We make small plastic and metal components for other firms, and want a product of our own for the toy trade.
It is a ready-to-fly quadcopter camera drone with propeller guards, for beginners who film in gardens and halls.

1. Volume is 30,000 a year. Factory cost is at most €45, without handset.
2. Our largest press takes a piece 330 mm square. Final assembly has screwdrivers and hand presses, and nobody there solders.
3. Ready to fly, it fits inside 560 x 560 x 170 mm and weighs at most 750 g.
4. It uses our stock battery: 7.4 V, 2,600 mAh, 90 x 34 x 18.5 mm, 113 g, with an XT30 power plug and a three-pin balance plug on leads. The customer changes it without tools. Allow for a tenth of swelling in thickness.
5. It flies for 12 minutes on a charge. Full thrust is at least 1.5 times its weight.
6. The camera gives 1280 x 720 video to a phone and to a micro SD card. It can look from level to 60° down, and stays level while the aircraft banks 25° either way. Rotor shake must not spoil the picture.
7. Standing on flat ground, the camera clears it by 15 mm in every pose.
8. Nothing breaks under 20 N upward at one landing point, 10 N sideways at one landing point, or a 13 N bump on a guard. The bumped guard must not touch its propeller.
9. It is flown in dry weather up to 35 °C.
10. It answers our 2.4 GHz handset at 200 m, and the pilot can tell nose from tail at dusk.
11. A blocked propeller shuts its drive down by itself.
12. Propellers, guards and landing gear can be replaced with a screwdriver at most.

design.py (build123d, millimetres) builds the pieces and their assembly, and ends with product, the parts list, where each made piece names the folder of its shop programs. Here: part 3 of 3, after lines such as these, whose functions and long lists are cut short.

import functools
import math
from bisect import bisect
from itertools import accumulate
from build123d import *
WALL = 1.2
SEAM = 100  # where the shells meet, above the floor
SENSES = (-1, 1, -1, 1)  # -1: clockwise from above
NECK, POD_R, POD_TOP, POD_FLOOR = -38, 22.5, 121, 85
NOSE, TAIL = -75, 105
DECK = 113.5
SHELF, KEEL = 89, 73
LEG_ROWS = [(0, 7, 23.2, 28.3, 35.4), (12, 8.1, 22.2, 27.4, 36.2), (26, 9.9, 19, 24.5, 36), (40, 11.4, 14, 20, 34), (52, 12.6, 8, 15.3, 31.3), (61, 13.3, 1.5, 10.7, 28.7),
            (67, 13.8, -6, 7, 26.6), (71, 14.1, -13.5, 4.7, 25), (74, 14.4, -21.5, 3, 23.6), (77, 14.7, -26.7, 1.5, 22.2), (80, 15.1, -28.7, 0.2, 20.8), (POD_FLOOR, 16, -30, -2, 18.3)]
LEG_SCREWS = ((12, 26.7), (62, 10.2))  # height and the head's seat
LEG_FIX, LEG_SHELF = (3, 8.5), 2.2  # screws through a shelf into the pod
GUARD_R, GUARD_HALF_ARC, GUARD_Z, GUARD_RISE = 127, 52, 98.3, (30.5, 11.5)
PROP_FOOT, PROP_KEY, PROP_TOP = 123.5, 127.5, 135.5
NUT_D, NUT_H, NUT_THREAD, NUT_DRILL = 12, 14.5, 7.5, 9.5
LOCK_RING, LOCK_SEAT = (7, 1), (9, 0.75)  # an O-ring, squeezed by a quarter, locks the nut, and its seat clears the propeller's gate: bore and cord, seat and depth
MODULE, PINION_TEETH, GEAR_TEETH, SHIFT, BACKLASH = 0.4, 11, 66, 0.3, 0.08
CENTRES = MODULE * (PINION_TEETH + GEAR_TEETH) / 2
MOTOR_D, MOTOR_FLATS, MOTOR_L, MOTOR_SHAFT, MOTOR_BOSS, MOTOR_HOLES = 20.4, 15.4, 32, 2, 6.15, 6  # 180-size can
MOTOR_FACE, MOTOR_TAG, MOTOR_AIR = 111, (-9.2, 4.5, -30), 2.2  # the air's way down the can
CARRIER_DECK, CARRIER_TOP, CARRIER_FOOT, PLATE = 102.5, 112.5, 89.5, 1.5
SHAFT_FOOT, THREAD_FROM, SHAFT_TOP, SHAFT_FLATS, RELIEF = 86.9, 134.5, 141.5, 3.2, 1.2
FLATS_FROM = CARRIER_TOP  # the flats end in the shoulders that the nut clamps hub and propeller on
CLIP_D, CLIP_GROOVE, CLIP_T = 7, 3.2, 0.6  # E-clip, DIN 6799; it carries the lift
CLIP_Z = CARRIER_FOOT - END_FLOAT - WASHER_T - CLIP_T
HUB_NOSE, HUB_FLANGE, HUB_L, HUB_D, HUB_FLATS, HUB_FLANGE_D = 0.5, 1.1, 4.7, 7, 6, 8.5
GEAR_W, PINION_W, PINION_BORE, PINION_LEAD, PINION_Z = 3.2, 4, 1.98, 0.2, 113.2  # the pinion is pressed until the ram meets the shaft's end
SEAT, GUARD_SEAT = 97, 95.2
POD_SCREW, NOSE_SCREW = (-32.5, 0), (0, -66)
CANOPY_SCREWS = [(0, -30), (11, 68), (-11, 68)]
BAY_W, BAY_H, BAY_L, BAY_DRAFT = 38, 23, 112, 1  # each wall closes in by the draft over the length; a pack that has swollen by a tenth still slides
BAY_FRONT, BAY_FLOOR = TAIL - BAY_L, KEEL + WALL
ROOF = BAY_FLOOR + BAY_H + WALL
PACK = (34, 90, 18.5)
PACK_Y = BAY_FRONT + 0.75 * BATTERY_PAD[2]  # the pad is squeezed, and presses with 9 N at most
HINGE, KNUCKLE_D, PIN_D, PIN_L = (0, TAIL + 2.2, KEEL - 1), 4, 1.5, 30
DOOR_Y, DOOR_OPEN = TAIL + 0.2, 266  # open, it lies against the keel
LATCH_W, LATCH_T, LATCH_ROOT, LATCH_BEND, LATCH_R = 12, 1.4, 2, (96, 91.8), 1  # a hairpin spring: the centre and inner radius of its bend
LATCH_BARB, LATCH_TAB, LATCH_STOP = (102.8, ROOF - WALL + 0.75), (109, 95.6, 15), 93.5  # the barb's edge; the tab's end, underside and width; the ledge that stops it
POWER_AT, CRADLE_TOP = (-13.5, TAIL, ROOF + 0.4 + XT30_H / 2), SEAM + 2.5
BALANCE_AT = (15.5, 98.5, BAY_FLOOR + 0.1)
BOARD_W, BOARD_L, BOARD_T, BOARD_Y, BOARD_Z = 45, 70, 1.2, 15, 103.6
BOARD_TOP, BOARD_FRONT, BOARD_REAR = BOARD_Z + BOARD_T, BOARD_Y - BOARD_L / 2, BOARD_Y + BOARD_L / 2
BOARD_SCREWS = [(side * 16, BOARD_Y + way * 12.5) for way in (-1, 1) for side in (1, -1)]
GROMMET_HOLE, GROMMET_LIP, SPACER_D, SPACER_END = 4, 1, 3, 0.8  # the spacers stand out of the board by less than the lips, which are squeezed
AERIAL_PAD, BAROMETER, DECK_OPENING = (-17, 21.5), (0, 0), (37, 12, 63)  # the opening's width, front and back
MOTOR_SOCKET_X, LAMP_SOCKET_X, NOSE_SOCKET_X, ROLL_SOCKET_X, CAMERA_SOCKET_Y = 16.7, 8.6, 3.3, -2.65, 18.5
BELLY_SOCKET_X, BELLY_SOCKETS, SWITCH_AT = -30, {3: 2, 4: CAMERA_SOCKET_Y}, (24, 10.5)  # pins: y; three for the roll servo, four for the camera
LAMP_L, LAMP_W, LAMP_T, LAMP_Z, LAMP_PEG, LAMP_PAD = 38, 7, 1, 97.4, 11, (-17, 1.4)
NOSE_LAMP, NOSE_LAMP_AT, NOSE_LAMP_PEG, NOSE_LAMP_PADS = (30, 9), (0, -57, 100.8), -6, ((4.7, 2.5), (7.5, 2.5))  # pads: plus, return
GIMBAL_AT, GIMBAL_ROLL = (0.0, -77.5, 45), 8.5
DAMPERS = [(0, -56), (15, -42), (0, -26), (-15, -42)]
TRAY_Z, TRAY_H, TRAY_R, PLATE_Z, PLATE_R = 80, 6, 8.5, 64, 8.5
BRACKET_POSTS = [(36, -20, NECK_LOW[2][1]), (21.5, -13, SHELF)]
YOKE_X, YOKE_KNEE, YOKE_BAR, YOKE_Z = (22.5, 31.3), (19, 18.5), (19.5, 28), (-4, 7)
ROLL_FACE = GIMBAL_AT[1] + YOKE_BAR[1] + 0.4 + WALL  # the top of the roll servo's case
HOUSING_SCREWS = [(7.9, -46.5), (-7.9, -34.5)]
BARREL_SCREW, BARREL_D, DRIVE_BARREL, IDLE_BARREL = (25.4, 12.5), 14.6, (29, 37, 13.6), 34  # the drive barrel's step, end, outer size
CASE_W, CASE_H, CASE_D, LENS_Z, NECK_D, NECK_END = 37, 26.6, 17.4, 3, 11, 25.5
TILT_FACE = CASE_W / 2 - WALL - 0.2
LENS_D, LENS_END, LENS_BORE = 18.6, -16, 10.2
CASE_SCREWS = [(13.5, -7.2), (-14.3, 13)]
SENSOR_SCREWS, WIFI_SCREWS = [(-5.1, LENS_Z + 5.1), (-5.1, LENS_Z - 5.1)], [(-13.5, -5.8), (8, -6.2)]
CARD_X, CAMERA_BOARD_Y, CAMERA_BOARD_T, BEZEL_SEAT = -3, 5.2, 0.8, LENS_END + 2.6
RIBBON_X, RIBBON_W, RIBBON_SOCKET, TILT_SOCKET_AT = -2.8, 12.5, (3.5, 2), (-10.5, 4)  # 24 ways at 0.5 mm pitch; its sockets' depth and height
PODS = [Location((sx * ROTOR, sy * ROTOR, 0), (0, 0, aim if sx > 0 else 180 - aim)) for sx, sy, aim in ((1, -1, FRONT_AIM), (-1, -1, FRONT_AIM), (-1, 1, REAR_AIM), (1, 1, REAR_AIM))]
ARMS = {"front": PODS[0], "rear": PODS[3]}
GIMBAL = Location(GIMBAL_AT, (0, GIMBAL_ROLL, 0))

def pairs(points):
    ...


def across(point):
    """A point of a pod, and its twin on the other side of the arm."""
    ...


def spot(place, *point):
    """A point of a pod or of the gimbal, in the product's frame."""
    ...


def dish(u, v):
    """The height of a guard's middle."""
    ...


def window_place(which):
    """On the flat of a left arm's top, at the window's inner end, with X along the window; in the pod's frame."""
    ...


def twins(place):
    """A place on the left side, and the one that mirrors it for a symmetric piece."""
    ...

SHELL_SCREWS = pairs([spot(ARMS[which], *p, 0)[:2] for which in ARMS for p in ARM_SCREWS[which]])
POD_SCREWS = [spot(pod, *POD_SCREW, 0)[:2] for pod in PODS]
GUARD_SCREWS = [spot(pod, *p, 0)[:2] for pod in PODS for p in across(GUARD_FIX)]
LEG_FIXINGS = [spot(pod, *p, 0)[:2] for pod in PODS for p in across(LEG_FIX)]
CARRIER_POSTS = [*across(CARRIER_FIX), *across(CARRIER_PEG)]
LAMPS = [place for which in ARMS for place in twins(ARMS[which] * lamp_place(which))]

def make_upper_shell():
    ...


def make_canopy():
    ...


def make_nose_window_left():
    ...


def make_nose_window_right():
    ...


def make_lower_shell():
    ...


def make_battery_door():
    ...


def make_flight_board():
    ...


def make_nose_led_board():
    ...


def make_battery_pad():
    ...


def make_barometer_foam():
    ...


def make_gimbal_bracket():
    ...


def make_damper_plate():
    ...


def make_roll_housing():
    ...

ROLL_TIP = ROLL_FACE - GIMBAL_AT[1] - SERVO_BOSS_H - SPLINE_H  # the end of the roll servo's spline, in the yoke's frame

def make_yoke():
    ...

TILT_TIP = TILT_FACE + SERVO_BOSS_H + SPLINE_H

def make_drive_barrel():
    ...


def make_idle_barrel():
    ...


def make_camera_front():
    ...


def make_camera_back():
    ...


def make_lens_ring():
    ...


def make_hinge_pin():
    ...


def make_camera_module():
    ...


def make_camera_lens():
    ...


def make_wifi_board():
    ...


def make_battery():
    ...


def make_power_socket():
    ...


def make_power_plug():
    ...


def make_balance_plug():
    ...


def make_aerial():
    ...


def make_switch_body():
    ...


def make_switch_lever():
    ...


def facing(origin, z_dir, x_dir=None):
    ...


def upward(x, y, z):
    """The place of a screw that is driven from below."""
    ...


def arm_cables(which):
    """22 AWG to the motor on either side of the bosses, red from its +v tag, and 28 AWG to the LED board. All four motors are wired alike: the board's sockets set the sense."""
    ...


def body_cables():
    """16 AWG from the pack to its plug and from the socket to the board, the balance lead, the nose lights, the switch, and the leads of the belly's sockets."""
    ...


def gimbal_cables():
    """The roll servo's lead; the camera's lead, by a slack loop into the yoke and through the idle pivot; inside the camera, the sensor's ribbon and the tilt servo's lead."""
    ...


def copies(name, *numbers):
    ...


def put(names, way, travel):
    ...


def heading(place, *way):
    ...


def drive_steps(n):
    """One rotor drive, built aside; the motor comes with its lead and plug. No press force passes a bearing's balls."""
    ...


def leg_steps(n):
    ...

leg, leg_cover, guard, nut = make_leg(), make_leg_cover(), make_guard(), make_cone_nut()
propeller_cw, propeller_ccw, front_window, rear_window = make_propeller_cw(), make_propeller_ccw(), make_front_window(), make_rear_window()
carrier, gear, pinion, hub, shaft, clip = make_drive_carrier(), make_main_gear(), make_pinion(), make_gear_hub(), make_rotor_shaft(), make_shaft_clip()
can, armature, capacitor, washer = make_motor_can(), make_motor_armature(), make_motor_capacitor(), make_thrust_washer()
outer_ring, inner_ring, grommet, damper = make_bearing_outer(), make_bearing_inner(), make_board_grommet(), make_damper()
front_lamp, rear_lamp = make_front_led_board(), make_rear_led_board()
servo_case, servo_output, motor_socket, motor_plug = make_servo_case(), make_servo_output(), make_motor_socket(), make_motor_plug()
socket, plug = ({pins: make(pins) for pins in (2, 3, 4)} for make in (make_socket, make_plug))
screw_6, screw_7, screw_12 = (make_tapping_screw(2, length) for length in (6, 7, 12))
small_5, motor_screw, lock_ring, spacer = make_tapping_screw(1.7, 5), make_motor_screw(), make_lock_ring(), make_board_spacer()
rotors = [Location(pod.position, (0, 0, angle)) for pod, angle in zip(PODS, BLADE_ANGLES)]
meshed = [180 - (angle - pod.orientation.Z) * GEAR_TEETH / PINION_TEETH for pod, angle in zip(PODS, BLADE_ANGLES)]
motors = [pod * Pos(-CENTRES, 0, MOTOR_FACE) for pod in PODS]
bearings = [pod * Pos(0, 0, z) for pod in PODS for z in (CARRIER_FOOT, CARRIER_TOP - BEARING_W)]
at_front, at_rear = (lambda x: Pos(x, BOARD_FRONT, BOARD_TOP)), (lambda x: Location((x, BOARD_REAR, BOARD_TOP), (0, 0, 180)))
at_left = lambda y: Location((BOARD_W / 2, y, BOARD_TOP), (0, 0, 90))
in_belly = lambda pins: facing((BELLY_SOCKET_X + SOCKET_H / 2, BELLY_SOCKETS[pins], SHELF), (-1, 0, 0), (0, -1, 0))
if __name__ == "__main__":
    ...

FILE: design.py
    motor_sockets = [at_front(MOTOR_SOCKET_X), at_front(-MOTOR_SOCKET_X), at_rear(-MOTOR_SOCKET_X), at_rear(MOTOR_SOCKET_X)]
    sockets = {2: [*(at_front(x) for x in (LAMP_SOCKET_X, -LAMP_SOCKET_X, NOSE_SOCKET_X)), at_rear(LAMP_SOCKET_X), at_rear(-LAMP_SOCKET_X), at_left(SWITCH_AT[1])],
               3: [at_front(ROLL_SOCKET_X), in_belly(3), GIMBAL * facing((TILT_SOCKET_AT[0], CAMERA_BOARD_Y - CAMERA_BOARD_T, TILT_SOCKET_AT[1]), (0, -1, 0), (-1, 0, 0))],
               4: [at_left(CAMERA_SOCKET_Y), in_belly(4)]}
    switch = facing((*SWITCH_AT, SHELF + WALL + 4.5), (0, 0, -1), (0, 1, 0))
    roll_servo = facing((0, ROLL_FACE - GIMBAL_AT[1], 0), (0, -1, 0), (0, 0, -1))
    tilt_servo = GIMBAL * facing((TILT_FACE, 0, 0), (1, 0, 0), (0, 0, -1))

    assembly = Compound(children=[
        Pos() * make_lower_shell(),  # Lower shell-1
        Pos() * make_upper_shell(),  # Upper shell-1
        Pos() * make_canopy(),  # Canopy-1
        Pos() * make_nose_window_left(),  # Left nose window-1
        Pos() * make_nose_window_right(),  # Right nose window-1
        *[place * front_window for place in twins(ARMS["front"] * window_place("front"))],  # Front arm window
        *[place * rear_window for place in twins(ARMS["rear"] * window_place("rear"))],  # Rear arm window
        *[pod * leg for pod in PODS],  # Leg
        *[pod * leg_cover for pod in PODS],  # Leg cover
        *[pod * guard for pod in PODS],  # Guard
        *[rotor * propeller_cw for rotor in rotors[::2]],  # Clockwise propeller
        *[rotor * propeller_ccw for rotor in rotors[1::2]],  # Anticlockwise propeller
        *[rotor * Pos(0, 0, PROP_TOP) * nut for rotor in rotors],  # Cone nut
        *[rotor * Pos(0, 0, PROP_TOP + LOCK_SEAT[1] / 2) * lock_ring for rotor in rotors],  # Lock ring
        *[rotor * Pos(0, 0, SHAFT_FOOT) * shaft for rotor in rotors],  # Rotor shaft
        *[pod * carrier for pod in PODS],  # Drive carrier
        *[rotor * Pos(0, 0, FLATS_FROM) * hub for rotor in rotors],  # Gear hub
        *[rotor * Pos(0, 0, FLATS_FROM + HUB_FLANGE) * gear for rotor in rotors],  # Main gear
        *[pod * Location((-CENTRES, 0, PINION_Z), (0, 0, turn)) * pinion for pod, turn in zip(PODS, meshed)],  # Pinion
        *[pod * Location((0, 0, CLIP_Z), (0, 0, 180)) * clip for pod in PODS],  # Shaft clip
        *[pod * Pos(0, 0, CLIP_Z + CLIP_T) * washer for pod in PODS],  # Thrust washer
        *[place * outer_ring for place in bearings],  # Bearing outer ring
        *[place * inner_ring for place in bearings],  # Bearing inner ring
        *[motor * can for motor in motors],  # Motor can
        *[motor * armature for motor in motors],  # Motor armature
        *[motor * Pos(MOTOR_TAG[0] + 0.5, 0, MOTOR_TAG[2] + 0.2) * capacitor for motor in motors],  # Motor capacitor
        Pos(0, BOARD_Y, BOARD_Z) * make_flight_board(),  # Flight board-1
        *[Pos(x, y, BOARD_Z) * grommet for x, y in BOARD_SCREWS],  # Board grommet
        *[Pos(x, y, BOARD_Z - SPACER_END) * spacer for x, y in BOARD_SCREWS],  # Board spacer
        Pos(*BAROMETER, BOARD_TOP) * make_barometer_foam(),  # Barometer foam-1
        Pos(*AERIAL_PAD, BOARD_TOP) * make_aerial(),  # Aerial-1
        *[place * motor_socket for place in motor_sockets],  # Motor socket
        *[place * motor_plug for place in motor_sockets],  # Motor plug
        *[place * socket[2] for place in sockets[2]],  # Two-pin socket
        *[place * plug[2] for place in sockets[2]],  # Two-pin plug
        *[place * socket[3] for place in sockets[3]],  # Three-pin socket
        *[place * plug[3] for place in sockets[3]],  # Three-pin plug
        *[place * socket[4] for place in sockets[4]],  # Four-pin socket
        *[place * plug[4] for place in sockets[4]],  # Four-pin plug
        *[place * front_lamp for place in LAMPS[:2]],  # Front LED board
        *[place * rear_lamp for place in LAMPS[2:]],  # Rear LED board
        Pos(NOSE_LAMP_AT) * make_nose_led_board(),  # Nose LED board-1
        switch * make_switch_body(),  # Power switch-1
        switch * make_switch_lever(),  # Switch lever-1
        Location((0, PACK_Y, BAY_FLOOR + BAY_DRAFT * (TAIL - PACK_Y) / BAY_L), (-math.degrees(BAY_DRAFT / BAY_L), 0, 0)) * make_battery(),  # Battery-1
        facing((0, BAY_FRONT, BAY_FLOOR + BAY_DRAFT + PACK[2] / 2), (0, 1, 0), (1, 0, 0)) * make_battery_pad(),  # Battery pad-1
        Pos(POWER_AT) * make_power_socket(),  # Power socket-1
        Pos(POWER_AT) * make_power_plug(),  # Power plug-1
        Pos(BALANCE_AT) * make_balance_plug(),  # Balance plug-1
        Pos() * make_battery_door(),  # Battery door-1
        facing((-PIN_L / 2, *HINGE[1:]), (1, 0, 0)) * make_hinge_pin(),  # Hinge pin-1
        Pos() * make_gimbal_bracket(),  # Gimbal bracket-1
        *[Pos(x, y, PLATE_Z + WALL) * damper for x, y in DAMPERS],  # Damper
        Pos() * make_damper_plate(),  # Damper plate-1
        Pos() * make_roll_housing(),  # Roll housing-1
        *[place * servo_case for place in (Pos(GIMBAL_AT) * roll_servo, tilt_servo)],  # Servo case
        *[place * servo_output for place in (GIMBAL * roll_servo, tilt_servo)],  # Servo output
        GIMBAL * make_yoke(),  # Yoke-1
        GIMBAL * make_drive_barrel(),  # Drive barrel-1
        GIMBAL * make_idle_barrel(),  # Idle barrel-1
        GIMBAL * make_camera_front(),  # Camera front-1
        GIMBAL * make_camera_back(),  # Camera back-1
        GIMBAL * facing((0, LENS_END, LENS_Z), (0, -1, 0)) * make_lens_ring(),  # Lens ring-1
        GIMBAL * facing((0, -CAMERA_BOARD_Y, LENS_Z), (0, -1, 0), (1, 0, 0)) * make_camera_module(),  # Camera module-1
        GIMBAL * facing((0, LENS_END + 1.5, LENS_Z), (0, -1, 0)) * make_camera_lens(),  # Camera lens-1
        GIMBAL * make_wifi_board(),  # Wi-Fi board-1

        *[upward(x, y, SEAT) * screw_6 for x, y in (*SHELL_SCREWS, *POD_SCREWS, NOSE_SCREW)],  # Shell screw
        *[upward(x, y, DECK - WALL) * screw_6 for x, y in CANOPY_SCREWS],  # Canopy screw
        *[upward(x, y, GUARD_SEAT) * screw_12 for x, y in GUARD_SCREWS],  # Guard screw
        *[upward(x, y, POD_FLOOR - LEG_SHELF) * screw_7 for x, y in LEG_FIXINGS],  # Leg screw
        *[pod * facing((seat, 0, z), (-1, 0, 0)) * screw_6 for pod in PODS for z, seat in LEG_SCREWS],  # Cover screw
        *[pod * Pos(u, v, CARRIER_DECK + PLATE) * screw_6 for pod in PODS for u, v in CARRIER_POSTS],  # Carrier screw
        *[motor * Pos(u, v, PLATE) * motor_screw for motor in motors for u, v in across((0, MOTOR_HOLES))],  # Motor screw
        *[Pos(x, y, BOARD_TOP + SPACER_END) * screw_7 for x, y in BOARD_SCREWS],  # Board screw
        *[place * Pos(0, 0, LAMP_T) * screw_6 for place in (*LAMPS, Pos(NOSE_LAMP_AT))],  # Lamp screw
        *[upward(x, y, z - 1.4) * screw_6 for x, y, z in pairs(BRACKET_POSTS)],  # Bracket screw
        *[upward(x, y, PLATE_Z - 1.3) * small_5 for x, y in HOUSING_SCREWS],  # Housing screw
        *[GIMBAL * place * small_5 for place in (facing((0, ROLL_TIP - WALL, 0), (0, -1, 0)), facing((TILT_TIP + WALL, 0, 0), (1, 0, 0)))],  # Spline screw
        *[GIMBAL * upward(x, y, YOKE_Z[0] - 1.37) * small_5 for x, y in pairs([BARREL_SCREW])],  # Barrel screw
        *[GIMBAL * facing((x, 1.3, z), (0, 1, 0)) * small_5 for x, z in CASE_SCREWS],  # Case screw
        *[GIMBAL * facing((x, y, z), (0, 1, 0)) * small_5 for screws, y in ((SENSOR_SCREWS, CAMERA_BOARD_T - CAMERA_BOARD_Y), (WIFI_SCREWS, CAMERA_BOARD_Y)) for x, z in screws],  # Module screw
    ])

    BLACK, MILKY = "#2b2d30 plastic", "#eef1f8 plastic"
    CORNERS = ("front left", "front right", "rear right", "rear left")
    FOUR = (1, 2, 3, 4)
    PROPELLERS = ("Clockwise propeller-1", "Anticlockwise propeller-1", "Clockwise propeller-2", "Anticlockwise propeller-2")
    MOTOR = "brushed DC motor 180, vented can, 7.4 V, 38000 rpm idle, 5 A and 0.008 N m at full throttle"
    SERVO = "sub-micro servo 4 g, 5 V, 200:1 acetal gears, potentiometer feedback, 0.05 N m"
    BEARING = "ball bearing MR84ZZ 4 x 8 x 3"
    SWITCH = "slide switch SPDT, 8.6 x 4.4, 2 mm travel, lever 4"
    CAMERA = "camera module 1280 x 720 with lens and 24-way ribbon, 3.3 V"
    made = lambda folder, material="ABS", finish=BLACK, **more: {"folder": folder, "material": material, "finish": finish, **more}
    bought = lambda name, material, finish, grams, **more: {"bought": name, "material": material, "finish": finish, "grams": grams, **more}
    ABOVE, BELOW, BEHIND = (0, 0, 1), (0, 0, -1), (0, 1, 0)
    G_LEFT, G_RIGHT, G_DOWN, AHEAD = heading(GIMBAL, 1, 0, 0), heading(GIMBAL, -1, 0, 0), heading(GIMBAL, 0, 0, -1), (0, -1, 0)
    ON_BOARD = [*copies("Motor socket", *FOUR), *copies("Two-pin socket", *range(1, 7)), "Three-pin socket-1", "Four-pin socket-1", "Aerial-1"]
    IN_BELLY = ["Three-pin socket-2", "Four-pin socket-2"]
    spin = lambda turns: {f"rotor {corner}": 360 * turns * sense for corner, sense in zip(CORNERS, SENSES)}

    product = {
        "name": "Camera quadcopter with propeller guards, 500 mm",
        "yearly": 30000,
        "pieces": {
            "Lower shell": made("lower_shell"), "Upper shell": made("upper_shell"), "Canopy": made("canopy"),
            "Leg": made("leg"), "Leg cover": made("leg_cover"), "Battery door": made("battery_door"), "Guard": made("guard", "PA6-GF30"),
            "Left nose window": made("nose_window_left", "PC", MILKY), "Right nose window": made("nose_window_right", "PC", MILKY),
            "Front arm window": made("front_window", "PC", MILKY), "Rear arm window": made("rear_window", "PC", MILKY),
            "Clockwise propeller": made("propeller_cw", "PA6", "#37383a plastic"), "Anticlockwise propeller": made("propeller_ccw", "PA6", "#37383a plastic"),
            # the shafts' flats drive the propellers, so no torque passes the nuts, and O-rings lock them
            "Cone nut": made("cone_nut", "aluminium 6061-T6", "chrome", threads=[{"male": False, "d": 3, "pitch": 0.5, "from": [0, 0, LOCK_SEAT[1]], "to": [0, 0, NUT_THREAD]}]),
            "Rotor shaft": made("rotor_shaft", "stainless steel 303", "steel", threads=[{"male": True, "d": 3, "pitch": 0.5, "from": [0, 0, THREAD_FROM + RELIEF - SHAFT_FOOT], "to": [0, 0, SHAFT_TOP - SHAFT_FOOT]}]),
            "Drive carrier": made("drive_carrier", "PA6-GF30", "#55585c plastic"), "Main gear": made("main_gear", "acetal (POM)", "white plastic"),
            "Pinion": made("pinion", "brass C360", "brass"), "Gear hub": made("gear_hub", "brass C360", "brass"),
            "Flight board": made("flight_board", "FR4", "red plastic"), **{f"{where} LED board": made(f"{where.lower()}_led_board", "FR4", "white plastic") for where in ("Front", "Rear", "Nose")},
            "Battery pad": made("battery_pad", "foam", "dark grey foam"), "Barometer foam": made("barometer_foam", "foam", "dark grey foam"),
            "Gimbal bracket": made("gimbal_bracket"), "Damper plate": made("damper_plate"), "Damper": made("damper", "silicone", "black rubber"),
            "Roll housing": made("roll_housing"), "Yoke": made("yoke"), "Drive barrel": made("drive_barrel"), "Idle barrel": made("idle_barrel"),
            "Camera front": made("camera_front"), "Camera back": made("camera_back"), "Lens ring": made("lens_ring", finish="#e4e4ec plastic"),
            "Motor can": bought(MOTOR, "steel", "zinc steel", 23, threads=[{"male": False, "d": 2, "pitch": 0.4, "from": [u, v, 0], "to": [u, v, -3.2]} for u, v in across((0, MOTOR_HOLES))]),
            "Motor armature": bought(MOTOR, "steel", "copper", 10),
            "Motor capacitor": bought("ceramic capacitor 100 nF 50 V", "ceramic", "#c8922e plastic", 0.1),
            "Bearing outer ring": bought(BEARING, "steel", "steel", 0.4), "Bearing inner ring": bought(BEARING, "steel", "steel", 0.2),
            "Thrust washer": bought("shim washer 4 x 6 x 0.5", "steel", "steel", 0.06), "Shaft clip": {"bought": "DIN6799 3.2"},
            "Servo case": bought(SERVO, "ABS", "black plastic", 3.8), "Servo output": bought(SERVO, "pom", "white plastic", 0.2),
            "Camera module": bought(CAMERA, "ABS", "black plastic", 2.5), "Camera lens": bought(CAMERA, "glass", "#10151c plastic", 0.1),
            "Wi-Fi board": bought("Wi-Fi video module 5 V 1.5 W with micro SD slot, ribbon socket and servo outlet", "FR4", "green plastic", 3),
            "Battery": bought("lithium polymer pack 2S, 7.4 V, 2600 mAh, 15C, with protection board and thermistor", "lithium polymer cells in shrink sleeve", "#b9bcc2 plastic", 113),
            "Power socket": bought("XT30 polarised power socket, 20 A, 30 A peak", "nylon", "yellow plastic", 0.9), "Power plug": bought("XT30 polarised power plug, 20 A, 30 A peak", "nylon", "yellow plastic", 0.9),
            "Balance plug": bought("balance plug, 3 pins, 2.5 mm pitch", "nylon", "white plastic", 0.3),
            "Two-pin socket": bought("socket, 2 pins, 1.25 mm pitch, 1 A", "nylon", "#e8e0c8 plastic", 0.08), "Two-pin plug": bought("plug, 2 pins, 1.25 mm pitch, 1 A", "nylon", "white plastic", 0.04),
            "Motor socket": bought("socket, 2 pins, 3 mm pitch, keyed and latching, 8.5 A", "nylon", "black plastic", 0.5), "Motor plug": bought("plug, 2 pins, 3 mm pitch, keyed and latching, 8.5 A", "nylon", "black plastic", 0.45),
            "Three-pin socket": bought("socket, 3 pins, 1.25 mm pitch, 1 A", "nylon", "#e8e0c8 plastic", 0.1), "Three-pin plug": bought("plug, 3 pins, 1.25 mm pitch, 1 A", "nylon", "white plastic", 0.05),
            "Four-pin socket": bought("socket, 4 pins, 1.25 mm pitch, 1 A", "nylon", "#e8e0c8 plastic", 0.13), "Four-pin plug": bought("plug, 4 pins, 1.25 mm pitch, 1 A", "nylon", "white plastic", 0.07),
            "Aerial": bought("wire aerial 2.4 GHz, 31 mm", "copper", "white plastic", 0.1),
            "Board grommet": bought("rubber grommet for a 4 mm hole, 1.2 mm panel", "rubber", "black rubber", 0.07),
            "Board spacer": bought("brass spacer sleeve 2.1 x 3 x 2.8", "brass", "brass", 0.09), "Lock ring": {"bought": "ORING 7x1"},
            "Power switch": bought(SWITCH, "zinc steel", "zinc steel", 0.37), "Switch lever": bought(SWITCH, "pom", "black plastic", 0.04),
            "Hinge pin": bought("knurled pin 1.5 x 30", "stainless steel", "steel", 0.4), "Motor screw": {"bought": "ISO7045 M2x4"},  # the screws have a thread-locking patch
            **{f"{use} screw": {"bought": "TAPPING 2x6"} for use in ("Shell", "Canopy", "Cover", "Carrier", "Lamp", "Bracket")},
            **{f"{use} screw": {"bought": "TAPPING 1.7x5"} for use in ("Housing", "Spline", "Barrel", "Case", "Module")},
            "Guard screw": {"bought": "TAPPING 2x12"}, "Board screw": {"bought": "TAPPING 2x7"}, "Leg screw": {"bought": "TAPPING 2x7"},
        },
        "bodies": {
            "frame": ["Lower shell-1"],
            **{f"rotor {corner}": [propeller, *(f"{name}-{n}" for name in ("Cone nut", "Lock ring", "Rotor shaft", "Gear hub", "Main gear", "Thrust washer", "Shaft clip")), *copies("Bearing inner ring", 2 * n - 1, 2 * n)]
               for n, corner, propeller in zip(FOUR, CORNERS, PROPELLERS)},
            **{f"motor {corner}": [f"Motor armature-{n}", f"Pinion-{n}"] for n, corner in zip(FOUR, CORNERS)},
            "yoke": ["Yoke-1", "Drive barrel-1", "Idle barrel-1", *copies("Servo output", 1, 2), *copies("Spline screw", 1, 2), *copies("Barrel screw", 1, 2)],
            "camera": ["Camera front-1", "Camera back-1", "Lens ring-1", "Camera module-1", "Camera lens-1", "Wi-Fi board-1", "Three-pin socket-3", "Three-pin plug-3", "Servo case-2", *copies("Case screw", 1, 2), *copies("Module screw", *FOUR)],
            "door": ["Battery door-1"],
            "switch": ["Switch lever-1"],
        },
        "joins": [
            *([f"{a}-{n}", f"{b}-{n}", "press"] for n in FOUR for a, b in (("Pinion", "Motor armature"), ("Main gear", "Gear hub"))),
            *([f"Bearing {part} ring-{k}", f"{seat}-{(k + 1) // 2}", "press"] for k in range(1, 9) for part, seat in (("outer", "Drive carrier"), ("inner", "Rotor shaft"))),
            *([f"Motor capacitor-{n}", f"Motor can-{n}", "solder"] for n in FOUR),
            *([f"{which} arm window-{n}", "Upper shell-1", "glue"] for which in ("Front", "Rear") for n in (1, 2)),
            *([f"{side} nose window-1", "Canopy-1", "glue"] for side in ("Left", "Right")),
            *([part, "Flight board-1", "solder"] for part in ON_BOARD), ["Three-pin socket-3", "Wi-Fi board-1", "solder"],
            *([f"{kind} plug-{n}", f"{kind} socket-{n}", "press"] for kind, count in (("Motor", 4), ("Two-pin", 6), ("Three-pin", 3), ("Four-pin", 2)) for n in range(1, count + 1)),  # plugs hold by their contacts' springs, and pull out by hand
            *([part, "Lower shell-1", "glue"] for part in (*IN_BELLY, "Power switch-1", "Battery pad-1")),
            ["Servo case-1", "Roll housing-1", "glue"], ["Servo case-2", "Camera front-1", "glue"],  # these servos have no lugs: double-sided tape holds them in their pockets
            ["Barometer foam-1", "Flight board-1", "glue"], ["Power plug-1", "Power socket-1", "press"],  # the plug holds by its split pins
            ["Battery-1", "Lower shell-1", "rests"],  # it lies on the bay's floor, pinched between pad and stop; the room above it is for swelling
            ["Balance plug-1", "Lower shell-1", "rests"],  # it hangs on its lead, tucked in behind the door
            ["Hinge pin-1", "Lower shell-1", "press"], ["Lens ring-1", "Camera front-1", "glue"], ["Camera lens-1", "Camera module-1", "glue"],
            *([f"Damper-{n}", plate, "snap"] for n in FOUR for plate in ("Gimbal bracket-1", "Damper plate-1")),  # their soft heads are pulled through the holes
        ],
        "joints": [
            *({"name": f"rotor {corner}", "type": "hinge", "on": "frame", "moves": f"rotor {corner}", "at": spot(pod, 0, 0, SEAM), "axis": ABOVE} for corner, pod in zip(CORNERS, PODS)),
            *({"name": f"motor {corner}", "type": "hinge", "on": "frame", "moves": f"motor {corner}", "at": spot(pod, -CENTRES, 0, MOTOR_FACE), "axis": ABOVE} for corner, pod in zip(CORNERS, PODS)),
            {"name": "roll", "type": "hinge", "on": "frame", "moves": "yoke", "at": (0, ROLL_FACE, GIMBAL_AT[2]), "axis": BEHIND, "range": [-30 - GIMBAL_ROLL, 30 - GIMBAL_ROLL]},
            {"name": "tilt", "type": "hinge", "on": "yoke", "moves": "camera", "at": GIMBAL_AT, "axis": G_LEFT, "range": [-20, 70]},
            {"name": "door", "type": "hinge", "on": "frame", "moves": "door", "at": HINGE, "axis": (-1, 0, 0), "range": [0, DOOR_OPEN], "after": {"latch": 9}, "holds_by": ["Battery door-1", "Lower shell-1"]},
            {"name": "switch", "type": "slide", "on": "frame", "moves": "switch", "at": (*SWITCH_AT, SHELF), "axis": BEHIND, "range": [0, 2], "holds_by": ["Switch lever-1", "Power switch-1"]},
        ],
        "stops": [{"joint": "door", "at": DOOR_OPEN, "between": ["Battery door-1", "Lower shell-1"]}],
        "limbs": [{"name": "latch", "of": "Battery door-1", "box": [[-LATCH_TAB[2] / 2 - 0.2, LATCH_BEND[0], LATCH_STOP + 0.1], [LATCH_TAB[2] / 2 + 0.2, LATCH_TAB[0] + 1, ROOF]],
                   "at": [0, LATCH_BEND[0], LATCH_BEND[1] + LATCH_R + LATCH_T / 2], "axis": (-1, 0, 0), "range": [0, 9]}],  # the whole hairpin bends, not only its upper arm
        "couples": [{"follows": f"motor {corner}", "drive": f"rotor {corner}", "ratio": -GEAR_TEETH / PINION_TEETH, "between": [f"Pinion-{n}", f"Main gear-{n}"]} for n, corner in zip(FOUR, CORNERS)],
        "drives": [
            *({"joint": f"rotor {corner}", "by": [f"Motor can-{n}", f"Motor armature-{n}"], "rated": 0.03, "peak": 0.045, "speed": 5300 * 6} for n, corner in zip(FOUR, CORNERS)),
            *({"joint": joint, "by": [f"Servo case-{n}", f"Servo output-{n}"], "rated": 0.03, "peak": 0.05, "speed": 200} for n, joint in ((1, "roll"), (2, "tilt"))),
        ],
        "tools": [{"on": "Camera front-1", "at": spot(GIMBAL, 0, LENS_END, LENS_Z), "payload_kg": 0}],
        "balances": True,
        # Rails and their loads:
        # VBAT  7.4 V from the pack by XT30 and 16 AWG, 13 A in hover, 20 A at full throttle, 24 A peak: four motors, each by an 8 A fuse, a keyed plug and a 22 AWG pair, from MOSFETs Q1 to Q4 with flyback diodes.
        #       A motor takes 5 A at full throttle and would stall at 31 A: the controller reads a shunt under each MOSFET, and holds it to 6 A.
        #       It allows a total of more than 15 A for 5 s, and then holds it to 15 A for 30 s, for the XT30's sake.
        #       Main MOSFETs Q6 and Q7, P-channel, in parallel, 6 mohm each when hot, feed all four motors; a pull-up opens them unless the controller, live behind the switch, holds them closed.
        # VSW   7.4 V behind a 0.5 A resettable fuse and the belly switch, 0.2 A: the 3.3 V regulator, the 5 V converter's enable, and five LED boards (28 AWG pairs, returned through Q5).
        # +3V3  0.05 A: controller, inertial sensor, barometer and radio, all on the flight board.
        # +5V   2 A converter: roll servo (0.3 A) by the three-pin lead; Wi-Fi board (0.3 A) by the four-pin lead, and from it the tilt servo (0.3 A) and, by the ribbon, the image sensor.
        # Stop: throttle down, a lost link or a blocked rotor (6 A at under half duty for 0.3 s) stops all four; every stop opens Q6 and Q7 too, and so does the switch; with it off, pull-downs hold the gates of Q1 to Q4 shut; pulling the XT30 at the tail isolates the pack. No brakes or encoders.
        "cables": [*arm_cables("front"), *arm_cables("rear"), *body_cables(), *gimbal_cables()],
        "order": [
            *(step for n in FOUR for step in drive_steps(n)),
            {"group": "board", "steps": [
                {"put": ["Flight board-1"]}, put([*ON_BOARD, "Barometer foam-1"], ABOVE, 6), put(copies("Board grommet", *FOUR), ABOVE, 6),
                put(copies("Board spacer", *FOUR), ABOVE, 6)]},
            {"group": "canopy", "steps": [{"put": ["Canopy-1"]}, put(["Left nose window-1", "Right nose window-1"], ABOVE, 20)]},
            {"group": "top", "steps": [
                {"put": ["Upper shell-1"]}, put([*copies("Front arm window", 1, 2), *copies("Rear arm window", 1, 2)], BELOW, 14),
                put("@canopy", ABOVE, 25), put(copies("Canopy screw", 1, 2, 3), BELOW, 18)]},
            {"group": "video", "steps": [{"put": ["Wi-Fi board-1"]}, put("Three-pin socket-3", AHEAD, 5), put("Three-pin plug-3", heading(GIMBAL, 0, 0, 1), 5)]},
            {"group": "camera", "steps": [
                {"put": ["Camera front-1"]}, put("Lens ring-1", AHEAD, 6), put(["Camera module-1", "Camera lens-1"], BEHIND, 24), put(copies("Module screw", 1, 2), BEHIND, 16),
                put(["Servo case-2", "Servo output-2"], BEHIND, 12), put("@video", BEHIND, 10), put(copies("Module screw", 3, 4), BEHIND, 8),
                put("Camera back-1", BEHIND, 10), put(copies("Case screw", 1, 2), BEHIND, 15),
                put("Drive barrel-1", G_LEFT, 10), put("Spline screw-2", G_LEFT, 20), put("Idle barrel-1", G_RIGHT, 8)]},
            {"group": "gimbal", "steps": [
                {"put": ["Roll housing-1"]}, put(["Servo case-1", "Servo output-1"], ABOVE, 26), put("Damper plate-1", ABOVE, 10), put(copies("Housing screw", 1, 2), BELOW, 10),
                put(copies("Damper", *FOUR), ABOVE, 12), put("Gimbal bracket-1", ABOVE, 8),
                put("Yoke-1", AHEAD, 8), put("Spline screw-1", AHEAD, 10), put("@camera", AHEAD, 25), put(copies("Barrel screw", 1, 2), G_DOWN, 8)]},
            {"put": ["Lower shell-1"]},
            put(["Power switch-1", "Switch lever-1"], ABOVE, 16), put(IN_BELLY, ABOVE, 14), put("Battery pad-1", BEHIND, BAY_L + 5),
            put([*copies("Front LED board", 1, 2), *copies("Rear LED board", 1, 2), "Nose LED board-1"], ABOVE, 8), put(copies("Lamp screw", *range(1, 6)), ABOVE, 10),
            *(put(f"@drive {n}", ABOVE, 30) for n in FOUR), put(copies("Carrier screw", *range(1, len(PODS) * len(CARRIER_POSTS) + 1)), ABOVE, 18),
            put("@board", ABOVE, 10), put("Power socket-1", ABOVE, 8), put(copies("Board screw", *FOUR), ABOVE, 10),  # the socket comes with the board, on its lead
            put([*copies("Motor plug", 1, 2), *copies("Two-pin plug", 1, 2, 3), "Three-pin plug-1"], AHEAD, 8), put([*copies("Motor plug", 3, 4), *copies("Two-pin plug", 4, 5)], BEHIND, 8),
            put(["Two-pin plug-6", "Four-pin plug-1"], (1, 0, 0), 6),
            put("@top", ABOVE, 40), put(copies("Shell screw", *range(1, len(SHELL_SCREWS) + len(POD_SCREWS) + 2)), BELOW, 18),
            *(step for n in FOUR for step in leg_steps(n)),
            put("@gimbal", BELOW, 20), put(copies("Bracket screw", *FOUR), BELOW, 16), put(["Three-pin plug-2", "Four-pin plug-2"], BELOW, 6),
            put(PROPELLERS, ABOVE, 28), put(copies("Lock ring", *FOUR), ABOVE, 8), put(copies("Cone nut", *FOUR), ABOVE, 10),
            put("Battery-1", BEHIND, BAY_L + 5), put("Balance plug-1", BEHIND, 16),
            put("Battery door-1", BEHIND, 18), put("Hinge pin-1", (1, 0, 0), 32),
            put("Power plug-1", BEHIND, 8),
        ],
        "show": [
            {"move": {"switch": 2}, "seconds": 0.3}, {"light": True, "seconds": 0.3},
            {"move": {**spin(3), "tilt": 70, "roll": -GIMBAL_ROLL}, "seconds": 1.5, "steady": True},
            {"move": {**spin(7), "tilt": -20, "roll": -30 - GIMBAL_ROLL}, "seconds": 1.5, "steady": True},
            {"move": {**spin(11), "tilt": 20, "roll": 30 - GIMBAL_ROLL}, "seconds": 1.5, "steady": True},
            {"move": {**spin(14), "tilt": 0, "roll": 0}, "seconds": 1.2, "steady": True},
        ],
        "spec": {"size": [500, 500, 150], "grams": 630, "volts": 7.4, "watts": 77, "run_hours": 0.2,
                 "loads": [*({"on": propeller, "newtons": 2.7, "way": ABOVE, "at": spot(pod, 0, 0, PROP_TOP)} for propeller, pod in zip(PROPELLERS, PODS)),  # full thrust
                           {"on": "Leg-1", "newtons": 20, "way": ABOVE, "at": spot(PODS[0], LEG_ROWS[0][3] + 1, 0, 1)},  # a landing at 3 g on one leg
                           {"on": "Leg-4", "newtons": 10, "way": heading(PODS[3], 0, 1, 0), "at": spot(PODS[3], LEG_ROWS[0][3] + 1, 0, 1)},  # a foot that catches in a drift
                           {"on": "Guard-1", "newtons": 13, "way": heading(PODS[0], -1, 0, 0), "at": spot(PODS[0], GUARD_R, 0, dish(GUARD_R, 0))}]},  # a bump at 2 g
    }
